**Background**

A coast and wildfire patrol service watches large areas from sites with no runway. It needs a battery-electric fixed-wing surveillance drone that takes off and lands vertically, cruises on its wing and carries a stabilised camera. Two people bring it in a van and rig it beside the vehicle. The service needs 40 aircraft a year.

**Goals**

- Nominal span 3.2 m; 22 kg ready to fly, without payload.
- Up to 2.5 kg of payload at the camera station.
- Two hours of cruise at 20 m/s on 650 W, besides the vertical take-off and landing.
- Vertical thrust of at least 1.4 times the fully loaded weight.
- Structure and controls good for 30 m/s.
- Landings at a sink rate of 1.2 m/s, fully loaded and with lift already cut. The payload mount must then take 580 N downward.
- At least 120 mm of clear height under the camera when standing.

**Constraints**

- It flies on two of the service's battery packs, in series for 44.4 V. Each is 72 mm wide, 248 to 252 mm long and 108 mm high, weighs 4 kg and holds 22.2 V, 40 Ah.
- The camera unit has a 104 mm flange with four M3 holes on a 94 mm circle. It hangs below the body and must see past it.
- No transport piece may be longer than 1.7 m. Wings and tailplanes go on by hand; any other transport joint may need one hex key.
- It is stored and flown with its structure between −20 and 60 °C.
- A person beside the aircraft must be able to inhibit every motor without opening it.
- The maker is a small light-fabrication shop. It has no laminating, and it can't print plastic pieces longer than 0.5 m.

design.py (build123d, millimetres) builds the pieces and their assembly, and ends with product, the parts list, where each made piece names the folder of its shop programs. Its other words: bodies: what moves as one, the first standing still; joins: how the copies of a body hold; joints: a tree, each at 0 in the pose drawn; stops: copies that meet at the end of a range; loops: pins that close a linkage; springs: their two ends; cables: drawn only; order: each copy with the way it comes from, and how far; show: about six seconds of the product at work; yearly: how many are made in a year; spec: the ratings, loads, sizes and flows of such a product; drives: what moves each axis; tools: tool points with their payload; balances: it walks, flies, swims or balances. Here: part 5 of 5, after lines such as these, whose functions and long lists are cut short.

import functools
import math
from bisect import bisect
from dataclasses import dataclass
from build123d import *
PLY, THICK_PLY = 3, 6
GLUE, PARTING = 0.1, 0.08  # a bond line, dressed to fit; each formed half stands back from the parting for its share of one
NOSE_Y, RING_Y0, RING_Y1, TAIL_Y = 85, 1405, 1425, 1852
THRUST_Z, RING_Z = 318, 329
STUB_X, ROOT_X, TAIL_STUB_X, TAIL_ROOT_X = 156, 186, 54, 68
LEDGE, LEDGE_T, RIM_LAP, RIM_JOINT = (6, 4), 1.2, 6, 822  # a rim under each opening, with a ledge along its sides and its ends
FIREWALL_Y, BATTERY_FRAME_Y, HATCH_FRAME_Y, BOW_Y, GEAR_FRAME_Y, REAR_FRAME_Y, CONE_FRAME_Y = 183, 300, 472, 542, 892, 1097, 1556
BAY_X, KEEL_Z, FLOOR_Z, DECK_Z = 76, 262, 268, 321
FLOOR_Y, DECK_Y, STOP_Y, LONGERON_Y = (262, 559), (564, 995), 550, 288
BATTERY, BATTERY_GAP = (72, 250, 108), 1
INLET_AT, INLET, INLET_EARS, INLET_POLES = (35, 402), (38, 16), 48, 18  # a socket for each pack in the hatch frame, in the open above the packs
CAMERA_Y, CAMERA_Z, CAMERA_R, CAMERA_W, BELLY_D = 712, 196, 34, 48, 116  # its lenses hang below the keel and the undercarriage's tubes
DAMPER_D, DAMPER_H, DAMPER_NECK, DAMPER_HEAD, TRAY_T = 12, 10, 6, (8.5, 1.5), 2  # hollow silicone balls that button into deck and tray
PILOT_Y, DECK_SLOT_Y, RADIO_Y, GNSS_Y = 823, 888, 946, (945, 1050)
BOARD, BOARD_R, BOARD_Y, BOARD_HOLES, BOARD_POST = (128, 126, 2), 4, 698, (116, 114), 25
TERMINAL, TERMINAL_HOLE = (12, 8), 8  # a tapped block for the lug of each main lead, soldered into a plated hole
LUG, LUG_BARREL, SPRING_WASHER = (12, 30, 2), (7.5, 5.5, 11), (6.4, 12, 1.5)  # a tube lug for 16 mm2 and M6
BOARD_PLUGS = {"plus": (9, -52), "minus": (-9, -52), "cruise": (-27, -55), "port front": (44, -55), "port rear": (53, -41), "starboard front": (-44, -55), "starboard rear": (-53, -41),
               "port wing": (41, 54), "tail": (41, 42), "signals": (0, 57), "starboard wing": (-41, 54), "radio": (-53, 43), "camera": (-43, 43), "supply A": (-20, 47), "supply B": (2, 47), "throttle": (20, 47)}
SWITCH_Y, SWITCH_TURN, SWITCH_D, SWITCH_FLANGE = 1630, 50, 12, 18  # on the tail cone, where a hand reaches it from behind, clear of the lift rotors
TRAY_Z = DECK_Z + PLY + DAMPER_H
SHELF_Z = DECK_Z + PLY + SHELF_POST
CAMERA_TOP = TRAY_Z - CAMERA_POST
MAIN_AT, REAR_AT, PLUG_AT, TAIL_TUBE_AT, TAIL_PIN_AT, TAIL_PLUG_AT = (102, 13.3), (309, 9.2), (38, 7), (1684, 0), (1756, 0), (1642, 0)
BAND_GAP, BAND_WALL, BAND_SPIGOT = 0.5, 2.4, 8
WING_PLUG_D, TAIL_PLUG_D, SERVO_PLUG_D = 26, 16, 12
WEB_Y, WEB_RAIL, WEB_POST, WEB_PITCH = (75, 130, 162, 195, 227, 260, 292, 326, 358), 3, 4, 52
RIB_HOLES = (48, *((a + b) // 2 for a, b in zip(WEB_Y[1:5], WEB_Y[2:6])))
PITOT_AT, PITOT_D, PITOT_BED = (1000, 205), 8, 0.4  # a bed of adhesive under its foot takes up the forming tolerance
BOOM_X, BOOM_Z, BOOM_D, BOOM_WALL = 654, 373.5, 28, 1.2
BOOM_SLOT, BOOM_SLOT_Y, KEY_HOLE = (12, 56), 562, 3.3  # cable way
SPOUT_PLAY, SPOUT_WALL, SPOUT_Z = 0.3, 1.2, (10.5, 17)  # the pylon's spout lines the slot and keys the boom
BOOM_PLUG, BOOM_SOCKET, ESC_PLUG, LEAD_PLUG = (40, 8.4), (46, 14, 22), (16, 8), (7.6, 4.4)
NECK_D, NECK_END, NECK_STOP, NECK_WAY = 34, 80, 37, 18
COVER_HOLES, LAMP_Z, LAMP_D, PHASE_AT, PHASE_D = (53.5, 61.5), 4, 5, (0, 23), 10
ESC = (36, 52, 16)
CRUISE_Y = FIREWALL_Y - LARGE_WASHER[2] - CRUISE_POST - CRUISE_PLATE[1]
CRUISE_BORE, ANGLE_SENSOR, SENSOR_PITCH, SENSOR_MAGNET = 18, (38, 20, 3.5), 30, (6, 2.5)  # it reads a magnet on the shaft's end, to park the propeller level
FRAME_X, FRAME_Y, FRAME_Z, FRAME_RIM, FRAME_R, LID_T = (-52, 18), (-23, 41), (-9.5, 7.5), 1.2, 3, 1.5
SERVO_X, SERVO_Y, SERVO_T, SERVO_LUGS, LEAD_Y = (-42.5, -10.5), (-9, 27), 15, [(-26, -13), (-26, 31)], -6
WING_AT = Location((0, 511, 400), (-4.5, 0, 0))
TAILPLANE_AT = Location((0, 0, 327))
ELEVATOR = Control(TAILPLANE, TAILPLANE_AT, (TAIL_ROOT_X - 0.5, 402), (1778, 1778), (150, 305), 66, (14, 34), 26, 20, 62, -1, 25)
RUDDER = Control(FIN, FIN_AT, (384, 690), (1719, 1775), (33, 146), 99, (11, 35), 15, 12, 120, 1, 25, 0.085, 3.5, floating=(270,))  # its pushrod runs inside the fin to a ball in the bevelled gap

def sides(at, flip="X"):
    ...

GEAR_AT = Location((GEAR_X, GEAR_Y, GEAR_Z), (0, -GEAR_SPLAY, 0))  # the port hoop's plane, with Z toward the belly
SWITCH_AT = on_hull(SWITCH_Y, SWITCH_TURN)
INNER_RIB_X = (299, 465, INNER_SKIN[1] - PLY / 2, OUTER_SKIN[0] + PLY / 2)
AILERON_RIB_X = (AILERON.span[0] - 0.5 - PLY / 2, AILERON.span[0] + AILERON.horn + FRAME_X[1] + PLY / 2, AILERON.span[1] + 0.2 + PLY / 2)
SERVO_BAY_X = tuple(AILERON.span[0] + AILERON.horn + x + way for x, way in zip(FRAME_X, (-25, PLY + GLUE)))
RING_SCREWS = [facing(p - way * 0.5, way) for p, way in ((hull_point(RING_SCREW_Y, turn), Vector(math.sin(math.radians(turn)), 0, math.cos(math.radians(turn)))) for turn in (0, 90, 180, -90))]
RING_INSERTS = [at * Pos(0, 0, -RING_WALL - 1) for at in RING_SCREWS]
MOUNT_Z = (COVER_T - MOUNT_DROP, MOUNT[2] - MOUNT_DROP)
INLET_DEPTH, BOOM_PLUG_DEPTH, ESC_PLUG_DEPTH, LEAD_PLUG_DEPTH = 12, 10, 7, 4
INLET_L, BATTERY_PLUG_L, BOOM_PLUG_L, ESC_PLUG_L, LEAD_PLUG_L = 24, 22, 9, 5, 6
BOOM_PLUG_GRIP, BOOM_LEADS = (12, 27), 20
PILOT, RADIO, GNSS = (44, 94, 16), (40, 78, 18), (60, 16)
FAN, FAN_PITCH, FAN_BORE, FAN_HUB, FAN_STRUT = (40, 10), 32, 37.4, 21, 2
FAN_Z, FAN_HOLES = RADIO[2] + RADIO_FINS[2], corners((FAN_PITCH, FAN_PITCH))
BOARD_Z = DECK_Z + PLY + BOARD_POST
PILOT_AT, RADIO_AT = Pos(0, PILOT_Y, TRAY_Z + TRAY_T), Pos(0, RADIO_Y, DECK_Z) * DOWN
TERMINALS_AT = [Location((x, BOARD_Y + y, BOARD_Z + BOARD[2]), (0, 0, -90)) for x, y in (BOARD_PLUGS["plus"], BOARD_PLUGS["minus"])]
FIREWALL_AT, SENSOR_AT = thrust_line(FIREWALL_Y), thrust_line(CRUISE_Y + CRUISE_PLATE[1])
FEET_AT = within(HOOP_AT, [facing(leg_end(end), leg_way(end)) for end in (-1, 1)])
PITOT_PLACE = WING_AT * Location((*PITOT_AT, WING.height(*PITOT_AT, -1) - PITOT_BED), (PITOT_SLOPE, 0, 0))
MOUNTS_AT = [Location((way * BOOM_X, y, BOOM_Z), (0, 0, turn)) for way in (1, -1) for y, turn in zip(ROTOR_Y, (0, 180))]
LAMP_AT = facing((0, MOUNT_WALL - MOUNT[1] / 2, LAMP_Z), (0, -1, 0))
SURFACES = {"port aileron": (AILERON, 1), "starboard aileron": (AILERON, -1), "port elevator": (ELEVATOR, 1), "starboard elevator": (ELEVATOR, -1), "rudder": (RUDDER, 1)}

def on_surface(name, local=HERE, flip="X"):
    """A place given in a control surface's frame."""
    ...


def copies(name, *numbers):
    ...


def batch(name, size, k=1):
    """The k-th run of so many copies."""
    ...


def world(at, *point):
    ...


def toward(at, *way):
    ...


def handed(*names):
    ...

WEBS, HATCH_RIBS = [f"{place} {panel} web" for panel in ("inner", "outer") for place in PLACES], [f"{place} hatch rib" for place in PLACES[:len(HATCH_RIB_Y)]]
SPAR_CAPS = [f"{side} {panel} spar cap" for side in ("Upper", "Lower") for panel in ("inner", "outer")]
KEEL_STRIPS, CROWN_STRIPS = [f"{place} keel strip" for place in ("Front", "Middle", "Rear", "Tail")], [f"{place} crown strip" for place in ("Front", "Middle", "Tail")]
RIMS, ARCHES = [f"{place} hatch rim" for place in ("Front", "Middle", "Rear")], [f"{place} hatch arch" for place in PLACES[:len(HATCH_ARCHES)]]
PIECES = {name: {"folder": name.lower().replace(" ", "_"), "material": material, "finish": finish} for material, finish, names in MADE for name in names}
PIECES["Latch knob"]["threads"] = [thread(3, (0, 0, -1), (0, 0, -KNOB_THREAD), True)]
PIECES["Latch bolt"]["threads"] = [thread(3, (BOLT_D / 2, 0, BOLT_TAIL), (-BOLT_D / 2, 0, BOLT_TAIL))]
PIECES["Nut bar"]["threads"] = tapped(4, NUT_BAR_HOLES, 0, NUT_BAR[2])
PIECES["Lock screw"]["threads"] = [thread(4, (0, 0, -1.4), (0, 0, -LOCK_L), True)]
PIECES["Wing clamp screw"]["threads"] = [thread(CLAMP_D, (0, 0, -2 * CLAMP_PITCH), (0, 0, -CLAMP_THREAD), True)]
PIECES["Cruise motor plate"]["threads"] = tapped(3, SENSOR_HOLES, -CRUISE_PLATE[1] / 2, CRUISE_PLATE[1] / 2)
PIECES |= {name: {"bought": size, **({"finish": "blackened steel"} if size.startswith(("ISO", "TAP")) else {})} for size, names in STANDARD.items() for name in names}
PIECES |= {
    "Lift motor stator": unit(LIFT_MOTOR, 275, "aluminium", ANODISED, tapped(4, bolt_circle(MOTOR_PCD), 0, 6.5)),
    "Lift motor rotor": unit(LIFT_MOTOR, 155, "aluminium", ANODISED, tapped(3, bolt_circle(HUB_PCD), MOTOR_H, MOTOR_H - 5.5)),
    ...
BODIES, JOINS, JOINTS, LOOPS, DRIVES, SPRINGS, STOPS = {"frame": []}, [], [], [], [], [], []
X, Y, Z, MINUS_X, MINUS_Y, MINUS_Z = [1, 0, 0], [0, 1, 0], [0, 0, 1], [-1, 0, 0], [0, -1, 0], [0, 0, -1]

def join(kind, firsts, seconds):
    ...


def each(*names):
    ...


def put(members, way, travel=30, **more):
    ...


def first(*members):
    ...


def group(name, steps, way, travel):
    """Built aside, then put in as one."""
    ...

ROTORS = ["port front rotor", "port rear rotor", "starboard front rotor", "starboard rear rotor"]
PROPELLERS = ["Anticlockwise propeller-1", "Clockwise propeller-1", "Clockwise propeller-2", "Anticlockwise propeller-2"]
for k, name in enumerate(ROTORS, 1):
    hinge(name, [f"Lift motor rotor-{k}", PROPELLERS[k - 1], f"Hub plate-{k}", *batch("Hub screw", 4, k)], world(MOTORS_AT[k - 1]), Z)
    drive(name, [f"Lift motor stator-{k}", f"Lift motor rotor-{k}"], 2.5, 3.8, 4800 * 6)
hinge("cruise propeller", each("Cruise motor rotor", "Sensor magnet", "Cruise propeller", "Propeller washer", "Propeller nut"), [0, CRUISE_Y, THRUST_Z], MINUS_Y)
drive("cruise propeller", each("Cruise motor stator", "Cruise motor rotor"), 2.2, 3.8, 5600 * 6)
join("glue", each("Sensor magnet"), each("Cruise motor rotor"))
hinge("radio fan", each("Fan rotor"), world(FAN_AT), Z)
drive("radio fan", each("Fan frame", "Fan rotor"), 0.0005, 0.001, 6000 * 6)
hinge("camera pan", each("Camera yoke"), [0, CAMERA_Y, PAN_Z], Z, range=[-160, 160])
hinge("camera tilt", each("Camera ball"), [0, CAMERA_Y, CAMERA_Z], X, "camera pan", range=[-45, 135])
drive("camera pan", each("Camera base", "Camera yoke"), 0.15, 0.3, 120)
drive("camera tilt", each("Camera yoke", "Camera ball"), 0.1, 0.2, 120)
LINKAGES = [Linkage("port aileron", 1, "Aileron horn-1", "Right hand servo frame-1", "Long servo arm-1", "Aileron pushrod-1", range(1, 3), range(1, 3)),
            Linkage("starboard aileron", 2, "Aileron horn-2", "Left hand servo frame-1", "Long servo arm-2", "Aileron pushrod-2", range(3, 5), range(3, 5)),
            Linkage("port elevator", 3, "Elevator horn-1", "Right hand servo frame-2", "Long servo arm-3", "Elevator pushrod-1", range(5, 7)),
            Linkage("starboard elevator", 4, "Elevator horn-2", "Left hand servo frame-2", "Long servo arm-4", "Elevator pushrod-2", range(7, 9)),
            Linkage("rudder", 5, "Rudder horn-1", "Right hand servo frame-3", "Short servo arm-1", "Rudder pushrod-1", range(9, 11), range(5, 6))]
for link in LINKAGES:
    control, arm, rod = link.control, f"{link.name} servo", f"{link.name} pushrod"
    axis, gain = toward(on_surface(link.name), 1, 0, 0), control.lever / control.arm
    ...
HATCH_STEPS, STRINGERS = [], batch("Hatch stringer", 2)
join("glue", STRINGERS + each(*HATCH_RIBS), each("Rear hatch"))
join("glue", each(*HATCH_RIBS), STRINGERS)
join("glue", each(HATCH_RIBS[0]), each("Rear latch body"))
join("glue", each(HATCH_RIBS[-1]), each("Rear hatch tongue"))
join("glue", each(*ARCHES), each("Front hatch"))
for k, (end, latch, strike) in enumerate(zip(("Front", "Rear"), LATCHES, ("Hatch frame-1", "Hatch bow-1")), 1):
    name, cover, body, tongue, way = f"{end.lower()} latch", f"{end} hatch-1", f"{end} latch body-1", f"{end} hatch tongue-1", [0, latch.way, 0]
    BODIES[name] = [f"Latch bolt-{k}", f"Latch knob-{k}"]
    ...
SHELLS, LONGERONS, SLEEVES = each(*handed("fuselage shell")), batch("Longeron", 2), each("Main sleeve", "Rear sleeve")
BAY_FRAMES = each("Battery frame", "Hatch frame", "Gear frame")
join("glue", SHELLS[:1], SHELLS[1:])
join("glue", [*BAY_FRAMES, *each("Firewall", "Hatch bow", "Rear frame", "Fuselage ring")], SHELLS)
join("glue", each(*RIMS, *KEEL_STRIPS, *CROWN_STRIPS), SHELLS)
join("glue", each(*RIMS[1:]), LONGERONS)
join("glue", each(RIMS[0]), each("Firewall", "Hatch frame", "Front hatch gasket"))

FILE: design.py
join("glue", each(*RIMS[1:]), each("Rear hatch gasket"))
join("glue", ["Nut bar-9"], each("Battery floor"))
join("press", ["Lead plug-6"], each("Camera base"))
SADDLE_INSERTS = ["Wing clamp insert-3", "Saddle insert-1"]
for k, name in enumerate(("Main sleeve", "Rear sleeve"), 1):
    join("glue", each(f"{name} saddle"), each(name))
    join("press", [SADDLE_INSERTS[k - 1]], each(f"{name} saddle"))
    join("press", copies("Battery plug", k), copies("Battery socket", k))
for name, tray in (("Damper", "Payload plate"), ("Autopilot damper", "Autopilot tray")):
    join("press", batch(name, 4), each("Deck", tray))
for k in range(1, 5):
    join("press", [f"Snubber ring-{k}", f"Rebound ring-{k}"], [f"Snubber post-{k}"])
join("glue", batch("Firewall sleeve", 4), each("Firewall"))
join("glue", each("Battery pad"), each("Front battery stop"))
join("solder", batch("Board terminal", 2), each("Power board"))
join("glue", [*BAY_FRAMES, *SLEEVES, *each("Battery floor", "Battery stop", "Deck", "Hatch bow", "Rear frame")], LONGERONS)
join("glue", ["Tail socket-1"], ["Fuselage ring-1"])
join("tie", batch("Battery strap", 2), [*batch("Battery", 2), "Battery floor-1"])

DECK_STEPS = [first("Deck-1"), put(batch("Damper", 4) + batch("Autopilot damper", 4), Z, 15), put(batch("Board post", 4) + batch("Shelf post", 4) + batch("Snubber post", 4), Z),
              put(batch("Post screw", 8) + batch("Snubber screw", 4), MINUS_Z), put(batch("Snubber ring", 4), Z),
              *group("radio", [first("Radio-1"), put(each("Fan frame", "Fan rotor"), MINUS_Z), put(batch("Fan screw", 4), MINUS_Z)], MINUS_Z, 30), put(batch("Avionics screw", 2, 2), Z),
              *group("payload mount", [first("Payload plate-1"), put(batch("Camera post", 4), MINUS_Z), put(batch("Payload screw", 4), Z)], Z, 60),
              put(batch("Rebound ring", 4), Z), put(batch("Snubber washer", 4), Z), put(batch("Snubber screw", 4, 2), Z),
              *group("autopilot", [first("Autopilot tray-1"), put(each("Autopilot"), Z), put(batch("Avionics screw", 2), MINUS_Z)], Z, 60),
              *group("shelf", [first("Antenna shelf-1"), put(batch("Satellite receiver", 2), Z), put(batch("Avionics screw", 4, 2), MINUS_Z)], Z, 30), put(batch("Post screw", 4, 4), Z)]
CHASSIS_STEPS = [first("Longeron-2"), *group("floor", [first("Battery floor-1"), put(["Nut bar-9"], MINUS_Z)], X, 30), put(each("Battery stop"), X), *group("deck", DECK_STEPS, X, 30), put(["Longeron-1"], X),
                 *group("hatch frame", [first("Hatch frame-1"), put(batch("Battery socket", 2), Y), put(batch("Socket screw", 4), MINUS_Y)], MINUS_Y, 240),
                 put(each("Battery frame"), MINUS_Y, 50), put(each("Gear frame"), Y, 220), put(each("Hatch bow"), Z, 40), put(SLEEVES, X, 260),
                 put(each("Main sleeve saddle", "Rear sleeve saddle"), toward(WING_AT, 0, 0, 1)), put(SADDLE_INSERTS, toward(WING_AT, 0, 0, 1)), put(each("Rear frame"), Y),
                 *[put(each(name), Z) for name in RIMS[1:]]]
FIREWALL_STEPS = [first("Firewall-1"), put(each("Cruise controller"), Y), put(batch("Cruise controller screw", 2), MINUS_Y), put(batch("Firewall sleeve", 4), Y),
                  put(batch("Firewall washer", 4), MINUS_Y), put(batch("Cruise post", 4), MINUS_Y), put(batch("Firewall washer", 4, 2), Y), put(batch("Firewall screw", 4), Y)]


def beam_steps(k, end):
    beam, inserts = f"{end} gear beam-1", [copies("Gear insert", n, n + 1) for n in (2 * k - 1, 2 * k + 3)]
    join("glue", [beam], SHELLS + LONGERONS)
    join("press", inserts[0] + inserts[1], [beam])
    return group(f"{end.lower()} gear beam", [first(beam), *[put(pair, toward(at, 0, 0, 1), 12) for pair, at in zip(inserts, sides(GEAR_AT))]], MINUS_Z, 30)


def fuselage_side_steps(k, side):
    out, rib, at = [3 - 2 * k, 0, 0], f"Stub rib-{k}", sides(GEAR_AT, "Y")[k - 1]
    down = toward(at, 0, 0, -1)
    join("glue", [rib], [SHELLS[k - 1], *SLEEVES, f"Wing socket-{k}"])
    join("weld", batch("Hoop bush", 2, k), [f"Gear hoop-{k}"])  # TIG all round at both ends, dressed flush; the hoop is hardened afterwards
    join("press", batch("Foot", 2, k), [f"Gear hoop-{k}"])
    feet = [put([f"Foot-{n}"], toward(FEET_AT[n - 1], 0, 0, 1)) for n in (2 * k - 1, 2 * k)]
    gear = [first(f"Gear hoop-{k}"), put(batch("Hoop bush", 2, k), out, 25), *feet, put(each(f"{side} front gear fork", f"{side} rear gear fork"), Z, 40),
            put(batch("Cross bolt", 2, k), [-out[0], 0, 0], 70), put(batch("Cross bolt washer", 2, k), out, 15), put(batch("Cross bolt nut", 2, k), out, 15)]
    return [*group(f"{side.lower()} stub rib", [first(rib), put([f"Wing socket-{k}"], [-out[0], 0, 0])], out, 30), *group(f"{side.lower()} gear", gear, down, 50), put(batch("Gear screw", 4, k), down)]


CHASSIS_STEPS += [*beam_steps(1, "Front"), *beam_steps(2, "Rear"), put(each(RIMS[0]), MINUS_Y, 10), *group("firewall", FIREWALL_STEPS, MINUS_Y, 30), *[put(each(name), MINUS_Z) for name in KEEL_STRIPS[:3]]]

FUSELAGE_STEPS = [first(SHELLS[0]), *group("chassis", CHASSIS_STEPS, MINUS_X, 200), *group("fuselage ring", [first("Fuselage ring-1"), put(each("Tail socket"), MINUS_Y)], MINUS_X, 80),
                  put(each(KEEL_STRIPS[3], *CROWN_STRIPS), MINUS_X),
                  put(SHELLS[1:], MINUS_X, 180), *fuselage_side_steps(1, "Port"), *fuselage_side_steps(2, "Starboard"),
                  {"group": "power board", "steps": [first("Power board-1"), put(batch("Board terminal", 2), Z)]}, {"put": ["@power board"], "path": [[0, 0, 56], [0, 150, 0], [0, 0, 80]]}, put(batch("Post screw", 4, 3), Z),
                  {"put": batch("Cable lug", 2), "path": [[0, 0, 4], [0, 15, 0], [0, 0, 120]]}, put(batch("Lug washer", 2), Z), put(batch("Lug screw", 2), Z), put(each("Front hatch gasket", "Rear hatch gasket"), Z),
                  *group("camera", [first(*each("Camera base", "Camera yoke", "Camera ball")), put(["Lead plug-6"], Z)], MINUS_Z, 100), put(batch("Camera screw", 4), MINUS_Z),
                  *group("cruise motor", [first("Cruise motor plate-1"), put(each("Cruise motor stator", "Cruise motor rotor"), MINUS_Y), put(batch("Motor screw", 4, 5), Y),
                                          put(each("Sensor magnet"), Y), put(each("Angle sensor"), Y), put(batch("Sensor screw", 2), Y)], MINUS_Y, 90),
                  put(batch("Cruise plate screw", 4), MINUS_Y, 90)]


# ---- Wings and booms
def mount_steps(n):
    at, mount = MOUNTS_AT[n - 1], f"Motor mount-{n}"
    join("glue", [f"Navigation lamp-{n}"], [mount])
    join("press", [f"Lead bush-{n}"], [mount])
    join("press", [f"Controller plug-{n}"], [f"Lift controller-{n}"])
    return [first(mount), put([f"Lead bush-{n}"], MINUS_Z, 35), put([f"Navigation lamp-{n}"], toward(at, 0, 1, 0), 10), put([f"Lift motor stator-{n}", f"Lift motor rotor-{n}"], Z), put(batch("Motor screw", 4, n), MINUS_Z, 40)]


def controller_steps(n):
    """Once the mount is on its boom, the lead is drawn out of the box and plugged in."""
    works = [first(f"Mount cover-{n}"), put([f"Lift controller-{n}"], Z), put(batch("Lift controller screw", 2, n), MINUS_Z), put([f"Controller plug-{n}"], toward(MOUNTS_AT[n - 1], 0, 1, 0), 10)]
    return [*group(f"controller {n}", works, MINUS_Z, 30), put(batch("Cover screw", 4, n), MINUS_Z)]


def boom_steps(k):
    steps = [first(f"Boom-{k}")]
    for n in (2 * k - 1, 2 * k):
        join("clamp", [f"Motor mount-{n}"], [f"Boom-{k}"])
        steps += [*group(f"mount {n}", mount_steps(n), toward(MOUNTS_AT[n - 1], 0, -1, 0), 60), put([f"Key screw-{n}"], Z), put(batch("Pinch screw", 2, n), toward(MOUNTS_AT[n - 1], 1, 0, 0)),
                  *controller_steps(n)]
    return steps


def wing_steps(k, side):
    link, out, inboard = LINKAGES[k - 1], [3 - 2 * k, 0, 0], [2 * k - 3, 0, 0]
    up, down = toward(WING_AT, 0, 0, 1), toward(WING_AT, 0, 0, -1)
    band, upper, lower, inner = *each(f"{side} root band", f"{side} upper wing skin", f"{side} outer lower wing skin"), f"Inner lower wing skin-{k}"
    tube, sleeve, pylon, spar, tip, plug = (f"{name}-{k}" for name in ("Spar tube", "Wing rear sleeve", "Boom pylon", "Aileron spar", "Tip rib", "Wing plug"))
    ribs, inserts = batch("Inner rib", 4, k) + [f"Aileron {name} rib-{k}" for name in ("inner", "servo", "outer")], [f"{name} insert-{k}" for name in ("Wing clamp", "Rear lock", "Plug")]
    join("glue", [band, pylon, *ribs], [tube, upper])
    join("glue", [band, *ribs[:3]], [inner])
    join("glue", [*ribs[3:], tip, spar, link.frame] + each("Airspeed probe") * (k == 1), [lower])
    join("glue", [inner, lower, tip, spar, *link.forks], [upper])
    join("glue", [pylon], ribs[2:4])
    join("glue", [sleeve], [band])
    join("glue", [spar], [*ribs[4:], *link.forks])
    join("press", inserts, [band])
    join("glue", [f"Boom socket-{k}"], [pylon])
    join("press", [f"Boom plug-{k}"], [f"Boom socket-{k}"])
    webs, noses = [f"{name}-{k}" for name in WEBS], [f"Inner nose strip-{k}", *each(f"{side} middle nose strip", f"{side} outer nose strip")]
    caps, count = [f"{name}-{k}" for name in SPAR_CAPS], len(WEB_Y)
    join("glue", webs[:count] + noses[:1], [upper, inner])
    join("glue", webs[:count], [ribs[1]])
    join("glue", webs[count:] + noses[1:], [upper, lower])
    join("glue", webs[count:], [ribs[4]])
    for cap, skin in zip(caps, (upper, upper, inner, lower)):
        join("glue", [cap], [tube, skin])
    join("clamp", [*batch("Clamp cap", 2, k), pylon], [f"Boom-{k}"])
    return [first(tube), *group(f"{side.lower()} pylon", [first(pylon), put(batch("Nut bar", 4, k), out, 50), put([f"Boom socket-{k}"], Z)], inboard, 520), *[put([rib], inboard, 480) for rib in ribs[2::-1]],
            *[put([rib], out, 740) for rib in ribs[3:]],
            *group(f"{side.lower()} root band", [first(band), put(inserts, up), put([sleeve], inboard), put([plug], inboard), put(copies("Plug screw", k), up)], inboard, 40),
            put([spar], up, 40), *[put([nose], toward(WING_AT, 0, -1, 0), 15) for nose in noses], put(caps[2:], down), put([inner, lower], down, 40), put([tip], up, 50), put(webs + caps[:2], up, 50),
            *[put(each("Airspeed probe"), down)] * (k == 1), put([upper], up, 60), *link.outside(),
            put([f"Boom plug-{k}"], MINUS_Z), *group(f"{side.lower()} boom", boom_steps(k), MINUS_Z, 40), put(batch("Clamp cap", 2, k), MINUS_Z), put(batch("Clamp screw", 8, k), MINUS_Z)]


# ---- Tail
def tail_steps():
    link, shells, ribs = LINKAGES[4], each(*handed("tail cone shell")), batch("Tail stub rib", 2)
    join("glue", shells[:1], [shells[1], "Safety switch-1"])
    join("glue", each("Tail ring", "Cone frame", "Fin post", "Fin rib", "Cone keel strip", "Fin nose strip"), shells)
    join("glue", [link.frame, *link.forks], shells[1:])
    join("glue", [link.frame], each("Fin rib"))
    join("glue", [*link.forks, "Fin rib-1"], each("Fin post"))
    join("glue", each("Tail plug"), each("Tail ring"))
    join("glue", each("Tailplane joiner", "Incidence pin"), ribs)
    join("press", batch("Ring insert", 4), each("Tail ring"))
    ring = [first("Tail ring-1"), put(each("Tail plug"), MINUS_Y), *[put([f"Ring insert-{n}"], toward(at, 0, 0, 1)) for n, at in enumerate(RING_INSERTS, 1)]]
    works = [*link.bay(), *group("rudder pushrod", link.pushrod(), link.rod_way, 60), link.arm_screw(), *link.lid()]
    steps = [first(shells[0]), *group("tail ring", ring, MINUS_X, 80), *group("cone frame", [first("Cone frame-1"), put(each("Cone keel strip"), MINUS_Z)], MINUS_X, 60),
             put(each("Fin nose strip", "Fin rib"), MINUS_X, 60), *group("rudder drive", works, MINUS_X, 40), put(each("Fin post"), MINUS_X, 40),
             put(shells[1:], MINUS_X, 80), put(each("Safety switch"), toward(SWITCH_AT, 0, 0, 1)), *link.with_horn(link.up, 40), *link.hang(), *link.horn_screws()]
    for k, out, inboard in ((1, X, MINUS_X), (2, MINUS_X, X)):
        join("glue", [shells[k - 1], f"Servo socket-{k}"], [ribs[k - 1]])
        steps += group(f"tail stub rib {k}", [first(ribs[k - 1]), put([f"Servo socket-{k}"], inboard)], out, 30)
    return steps + [put(each("Tailplane joiner", "Incidence pin"), X, 320)]


def tailplane_steps(k, side):
    link, out, inboard = LINKAGES[k + 1], [3 - 2 * k, 0, 0], [2 * k - 3, 0, 0]
    band, upper, lower = each(f"{side} tailplane band", f"{side} upper tailplane skin", f"{side} lower tailplane skin")
    sleeve, spar, plug, *ribs = (f"{name}-{k}" for name in ("Tailplane sleeve", "Elevator spar", "Servo plug", "Elevator servo rib", "Tailplane middle rib", "Tailplane outer rib"))
    join("glue", [band, spar, *ribs, f"Tailplane nose strip-{k}"], [upper, lower])
    join("glue", [lower, *link.forks], [upper])
    join("glue", [band, *ribs[:2]], [sleeve])
    join("glue", [*ribs, *link.forks], [spar])
    join("glue", [link.frame], [lower, ribs[0]])
    join("glue", [plug, f"Pin bush-{k}"], [band])
    join("press", copies("Tailplane lock insert", k), [band])
    return [first(sleeve), put(ribs[:2], out, 120), *group(f"{side.lower()} tailplane band", [first(band), put(copies("Tailplane lock insert", k), Z), put([plug, f"Pin bush-{k}"], inboard)], inboard, 30),
            put([spar], Y), put([f"Tailplane nose strip-{k}"], MINUS_Y, 15), put([lower], MINUS_Z), put(ribs[2:], Z), put([upper], Z), *link.outside()]


def locks(name, numbers, way):
    return [put(copies(f"{name} {part}", *numbers), way) for part in ("ring", "screw")]


WING_UP = toward(WING_AT, 0, 0, 1)
ORDER = [*FUSELAGE_STEPS, *group("tail", tail_steps(), Y, 40), *[put([f"Ring screw-{n}"], toward(at, 0, 0, 1)) for n, at in enumerate(RING_SCREWS, 1)],
         put(each("Main joiner", "Rear joiner"), X, 900), *locks("Wing clamp", [3], WING_UP), *locks("Lock", [5], WING_UP)]
for k, side, out in ((1, "Port", X), (2, "Starboard", MINUS_X)):
    ORDER += [*group(f"{side.lower()} tailplane", tailplane_steps(k, side), out, 200), *group(f"{side.lower()} wing", wing_steps(k, side), out, 560)]
ORDER += [*locks("Wing clamp", [1, 2], WING_UP), *locks("Lock", [1, 2], WING_UP), *locks("Lock", [3, 4], Z)]
ORDER += [*[{"put": [f"Battery-{k}"], "path": [[0, 0, 2], [0, HATCH_FRAME_Y - LEDGE[1] - 2 - STOP_Y, 0], [0, 0, 200]]} for k in (1, 2)], {"put": batch("Battery strap", 2), "in_place": "threaded"},
          *group("front battery stop", [first("Front battery stop-1"), put(each("Battery pad"), Y)], Z, 180), *locks("Lock", [6, 7], Z),
          {"put": batch("Battery plug", 2), "path": [[0, -INLET_DEPTH - LEDGE[1] - 2, 0], [0, 0, 120]]}, *HATCH_STEPS,
          put(PROPELLERS, Z), put(batch("Hub plate", 4), Z), put(batch("Hub screw", 16), Z), *[put(each(name), MINUS_Y, 50) for name in ("Cruise propeller", "Propeller washer", "Propeller nut")]]

# ---- Electrics
# 44.4 V: two 6S packs in series, 14 A in cruise, 95 A in hover, 152 A in transition and 260 A for seconds with all five motors at their limits; each pack's 200 A slow fuse bears that for two minutes.
#   Each pack has 6 AWG leads and a keyed 200 A plug. A link joins the port socket's minus to the starboard socket's plus; the port plus goes in red to the board's + terminal, the starboard minus in black to its - terminal.
#   Link and main leads are soldered to the sockets on the bench; each main lead ends in a crimped lug, screwed to the board through the rear hatch.
#   From the + terminal the current passes the shunt (Kelvin taps, 10 mV/A, to 300 A) to five XT60 sockets.
#   Four lift controllers (80 A, limited to 50 A: 3.8 N m and 110 N at 4800 rpm; 2.3 N m and 23 A in hover): 12 AWG pairs through the 60 A poles of wing plug, boom plug and controller plug;
#   three phase leads to each motor, 5 V to each lamp.
#   Cruise controller (80 A, limited to 57 A: 3.8 N m at 5600 rpm from rest): a 12 AWG pair under the battery floor; three phase leads through the firewall.
#   The controllers brake their motors. The cruise controller reads the angle sensor behind its motor, and parks the nose propeller level for take-off and landing.
# 7.4 V, 5 A, three times, for servos of 2.5 A at stall: port aileron and elevator, starboard aileron and elevator, rudder. Each servo has its own supply and return poles, and a plug under its lid.
# 12 V, 3 A: the radio, which feeds its fan, and the camera. 5 V, 3 A, twice: the autopilot, which feeds both receivers and the airspeed sensor.
# The autopilot's ten pulse outputs, the airspeed bus and the safety switch's three wires cross the power board to the wing, tail and throttle plugs; receivers and radio go straight to it.
# Stop: the safety switch on the tail cone, or the radio's motor cut, holds all ten outputs off; either battery plug, in the open under the front hatch, cuts every rail.
CABLES = []


def cable(d, points, start, end, colour="black"):
    points = [Vector(p) for p in points]
    ways = [Vector(start), *((b - a).normalized() + (c - b).normalized() for a, b, c in zip(points, points[1:], points[2:])), Vector(end)]
    CABLES.append({"d": d, "finish": f"{colour} rubber", "through": [["frame", [round(v, 2) for v in p], [round(v, 3) for v in way.normalized()]] for p, way in zip(points, ways)]})


def on_board(name, rise=0, dx=0, dy=0):
    x, y = BOARD_PLUGS[name]
    return x + dx, BOARD_Y + y + dy, BOARD_Z + BOARD[2] + rise


def flipped(points, way):
    return [(way * x, y, z) for x, y, z in points]


def winged(*points):
    return [world(WING_AT, *p) for p in points]


def servo_lead(name):
    """The last points of a lead, through the hole in a servo's frame."""
    bay = on_surface(name, SURFACES[name][0].bay, "Z")
    return [world(bay, x, LEAD_Y, 0) for x in (FRAME_X[0] - 6, SERVO_X[0] - LEAD_PLUG_L)]


PLUG_END, SOCKET_END = STUB_X + BAND_GAP + 26, STUB_X - THICK_PLY - WING_PLUG_D / 2 - 4
INLET_FRONT, INLET_BACK, PACK_FRONT = HATCH_FRAME_Y - BATTERY_PLUG_L, HATCH_FRAME_Y + INLET_L, STOP_Y - BATTERY[1]
for way, terminal in zip((1, -1), TERMINALS_AT):
    for pole, colour in ((1, "red"), (-1, "black")):
        x, z = way * INLET_AT[0] + pole * INLET_POLES / 2, INLET_AT[1]
        cable(8, [(x, PACK_FRONT, z - 44), (x, PACK_FRONT - 20, z - 24), (x, PACK_FRONT, z - 4), (x, PACK_FRONT + 50, z), (x, INLET_FRONT, z)], MINUS_Y, Y, colour)
    barrel = world(terminal, LUG[1] - LUG[0] / 2, 0, TERMINAL[1] + LUG_BARREL[0] / 2)
    cable(8, [(way * (INLET_AT[0] + INLET_POLES / 2), INLET_BACK, INLET_AT[1]), (way * 36, 545, 396), (way * 18, 585, 372), barrel], Y, Y, "red" if way > 0 else "black")
cable(8, [(x * (INLET_AT[0] - INLET_POLES / 2), INLET_BACK + aft, INLET_AT[1]) for x, aft in ((1, 0), (0, 26), (-1, 0))], Y, MINUS_Y, "red")
cable(6, [on_board("cruise"), on_board("cruise", 24, -12, -12), (-57, 615, 350), (-60, 614, 270), (-46, 575, 246), (-25, HATCH_FRAME_Y, 242), (-18, BATTERY_FRAME_Y, 247), (-12, 225, 264), (-10, 197, THRUST_Z - ESC[0] / 2)], Z, Z, "red")
cable(2, [on_board("throttle"), on_board("throttle", 30, 0, -30), (26, 640, 378), (54, 614, 345), (58, 614, 270), (40, 575, 246), (25, HATCH_FRAME_Y, 242), (18, BATTERY_FRAME_Y, 247), (12, 225, 264), (10, 197, THRUST_Z - ESC[0] / 2)], Z, Z)
cable(5, [(ESC[1] / 2, 199, THRUST_Z), (50, 186, THRUST_Z + 2), (36, 166, THRUST_Z), (28.5, CRUISE_Y, THRUST_Z)], X, MINUS_Y)
cable(2.5, [world(SENSOR_AT, 0, ANGLE_SENSOR[1] / 2, -ANGLE_SENSOR[2] / 2), (0, 166, 354), (0, 186, 362), (0, 199, 352), (0, 199, THRUST_Z + ESC[0] / 2)], Z, MINUS_Z)
for k, (side, way) in enumerate((("port", 1), ("starboard", -1))):
    out, aft_holes = [way, 0, 0], [(x, RIB_HOLES[3], 15) for x in (INNER_RIB_X[0], INNER_RIB_X[1], BOOM_X, AILERON_RIB_X[0])]
    cable(6, [on_board(f"{side} front"), *flipped([(66, 646, 372), (94, 622, 372), (96, 584, 384), (108, 550, 405), *winged((SOCKET_END, 34, 10))], way)], Z, out, "red")
    cable(6, [on_board(f"{side} rear"), *flipped([(76, 658, 372), (104, 630, 368), (104, 588, 380), (113, 560, 402), *winged((SOCKET_END, 42, 10))], way)], Z, out, "red")
    cable(4, [on_board(f"{side} wing"), *flipped([(62, 716, 370), (98, 680, 362), (110, 630, 358), (108, 580, 372), (116, 554, 395), *winged((SOCKET_END, 38, 1.5))], way)], Z, out)
    for n, (pole, hole, turn) in enumerate(((34, 42, -1), (42, 54, 1))):
        at = MOUNTS_AT[2 * k + n]
        run = winged((PLUG_END, pole, 10), (PLUG_END + 25, pole, 10), *((x, hole, 12) for x in INNER_RIB_X[:2]), *((x, hole, 10) for x in (INNER_RIB_X[2], BOOM_X - BOOM_SOCKET[1] / 2)))
        cable(6, flipped(run, way), out, out, "red")
        drop = [(way * BOOM_X, BOOM_SLOT_Y + turn * (BOOM_LEADS / 2 + y), z) for y, z in ((0, BOOM_Z + SPOUT_Z[1] + GLUE - BOOM_PLUG_L), (5, BOOM_Z - 4), (18, BOOM_Z - 9), (60, BOOM_Z - 7))]
        cable(6, drop + [world(at, 0, y, -5) for y in (NECK_END, ESC[1] / 2 + ESC_PLUG_L)], MINUS_Z, [0, turn, 0], "red")
        cable(7, [world(at, *PHASE_AT, z) for z in (MOUNT_Z[0] + ESC[2], MOUNT_Z[1] + 9)], Z, Z)
        cable(2, [world(at, 0, 5 - ESC[1] / 2, MOUNT_Z[0] + ESC[2]), world(at * LAMP_AT, 0, 0, -3)], Z, [0, turn, 0])
    under_spar = [(PLUG_END, 38, 1.5), (205, 40, 0), (236, 75, -5.5), (242, 102, -5.9), (248, 130, -4), (256, 162, 2), (268, 195, 8)]
    cable(3, flipped(winged(*under_spar, *aft_holes, (SERVO_BAY_X[0] - 10, RIB_HOLES[3], 5)), way) + servo_lead(f"{side} aileron"), out, out)
    if way > 0:
        cable(3, winged(*((x, y - 3.5 * (x > 200), z + 2 * (x > 260)) for x, y, z in under_spar + aft_holes), (PITOT_AT[0] - 20, PITOT_AT[1], 22)) + [world(PITOT_PLACE, 0, 0, 12)], out, MINUS_Z)
    cable(3, flipped([(3, RING_Y1 - 2.9, RING_Z - 2), (8, CONE_FRAME_Y, RING_Z - 2), (16, 1625, 327), (TAIL_STUB_X - 12, TAIL_PLUG_AT[0], 327)], way), Y, out)
    over_sleeve = [world(TAILPLANE_AT, *p) for p in ((TAIL_STUB_X + BAND_GAP + 14, TAIL_PLUG_AT[0], 0), (82, 1648, 2), (92, 1670, 8.6), (95, TAIL_TUBE_AT[0], 9.6), (97, 1698, 9))]
    cable(2.5, flipped([*over_sleeve, world(on_surface("port elevator", ELEVATOR.bay), SERVO_X[0] - LEAD_PLUG_L / 2, LEAD_Y, LEAD_PLUG[0] / 2)], way), out, [0, 1, -1])
cable(3, [(0, RING_Y1 - 2.9, RING_Z + 3), (0, CONE_FRAME_Y, RING_Z + 6), (-2, 1596, 356), world(on_surface("rudder", RUDDER.bay), FRAME_X[0] - 32, LEAD_Y - 4, 0), *servo_lead("rudder")], Y, toward(on_surface("rudder"), 1, 0, 0))
cable(5, [on_board("tail"), on_board("tail", 20, 14, 22), (56, 800, 360), (58, 900, 350), (52, 1000, 340), (10, REAR_FRAME_Y, RING_Z), (0, RING_Y0 - 12, RING_Z)], Z, Y)
PILOT_TOP, PILOT_BACK = TRAY_Z + TRAY_T + PILOT[2] - 3, PILOT_Y + PILOT[1] / 2


def radio_lead(x):
    """The last points of a lead, down through the deck's slot."""
    return [(1.5 * x, DECK_SLOT_Y, DECK_Z + 3), (x, RADIO_Y - RADIO[1] / 2, DECK_Z - 11)]


for name, x, d in (("supply A", -12, 3), ("supply B", 0, 3), ("signals", 12, 4)):
    start = Vector(on_board(name))
    cable(d, [start, ((start.X + x) / 2, (start.Y + PILOT_Y - 36) / 2, 376), (x, PILOT_Y - 36, PILOT_TOP)], Z, MINUS_Z)
cable(3, [on_board("radio"), on_board("radio", 16, 0, 22), (-54, 850, 352), (-34, 878, 344), *radio_lead(-14)], Z, Y)
cable(2, [world(RADIO_AT, RADIO[0] / 2 + out, 0, z) for out, z in ((0, RADIO[2] / 2), (10, RADIO[2] + 2), (0, FAN_Z + FAN_STRUT))], X, MINUS_X)
cable(3, [on_board("camera"), on_board("camera", 16, 5, 16), (-26, 770, 352), (-16, 748, 343), (-6, CAMERA_Y + 14, TRAY_Z), (-2, CAMERA_Y, CAMERA_TOP + LEAD_PLUG_L)], Z, MINUS_Z)
cable(3, [(2, CAMERA_Y, CAMERA_TOP + LEAD_PLUG_L), (6, CAMERA_Y + 14, TRAY_Z), (16, 748, 343), (44, 776, 350), (48, 850, 352), (34, 878, 344), *radio_lead(14)], Z, Y)
cable(3, [(-6, PILOT_BACK, 343), *radio_lead(-4)], Y, Y)
for x, y in zip((2, 8), GNSS_Y):
    cable(3, [(x, PILOT_BACK, 346), (x, PILOT_BACK + 25, 352), (x, y - 22, 356), (0, y, SHELF_Z + PLY)], Y, Z)
cable(2.5, [(4.5, RING_Y1 - 2.9, RING_Z + 3.5), (6, CONE_FRAME_Y, RING_Z + 9), (6, SWITCH_Y - 25, RING_Z + 8), world(SWITCH_AT, 0, 0, -24)], Y, toward(SWITCH_AT, 0, 0, 1))

SPIN = dict(zip(ROTORS, (1, -1, -1, 1)))
product = {
    "name": "Fixed-wing VTOL surveillance drone",
    "yearly": 40,
    "pieces": PIECES, "bodies": BODIES, "joins": JOINS, "joints": JOINTS, "stops": STOPS, "loops": LOOPS, "springs": SPRINGS, "drives": DRIVES, "cables": CABLES, "order": ORDER,
    "tools": [{"on": "Payload plate-1", "at": [0, CAMERA_Y, CAMERA_Z], "payload_kg": 2.5}],
    "balances": True,
    "show": [{"move": {"port aileron": 20, "starboard aileron": -20, "port elevator": -25, "starboard elevator": -25, "rudder": 25}, "seconds": 0.7},
             {"move": {"port aileron": -20, "starboard aileron": 20, "port elevator": 25, "starboard elevator": 25, "rudder": -25}, "seconds": 0.9},
             {"move": {**dict.fromkeys(SURFACES, 0), **{name: 1080 * way for name, way in SPIN.items()}}, "seconds": 1.5, "steady": True},
             {"move": {**{name: 1800 * way for name, way in SPIN.items()}, "cruise propeller": 720, "camera tilt": 45}, "seconds": 1.2, "steady": True},
             {"move": {"cruise propeller": 2160, "camera pan": 120, "camera tilt": 70}, "seconds": 1.7, "steady": True}],
    "spec": {"size": [3200, None, None], "grams": 22000, "volts": 44.4, "watts": 650, "run_hours": 2,
             "loads": [{"on": "Motor mount-1", "newtons": 110, "way": Z}, {"on": "Payload plate-1", "newtons": 580, "way": MINUS_Z}]},  # a rotor's full thrust; the full payload on its snubbers in a landing at 1.2 m/s
}
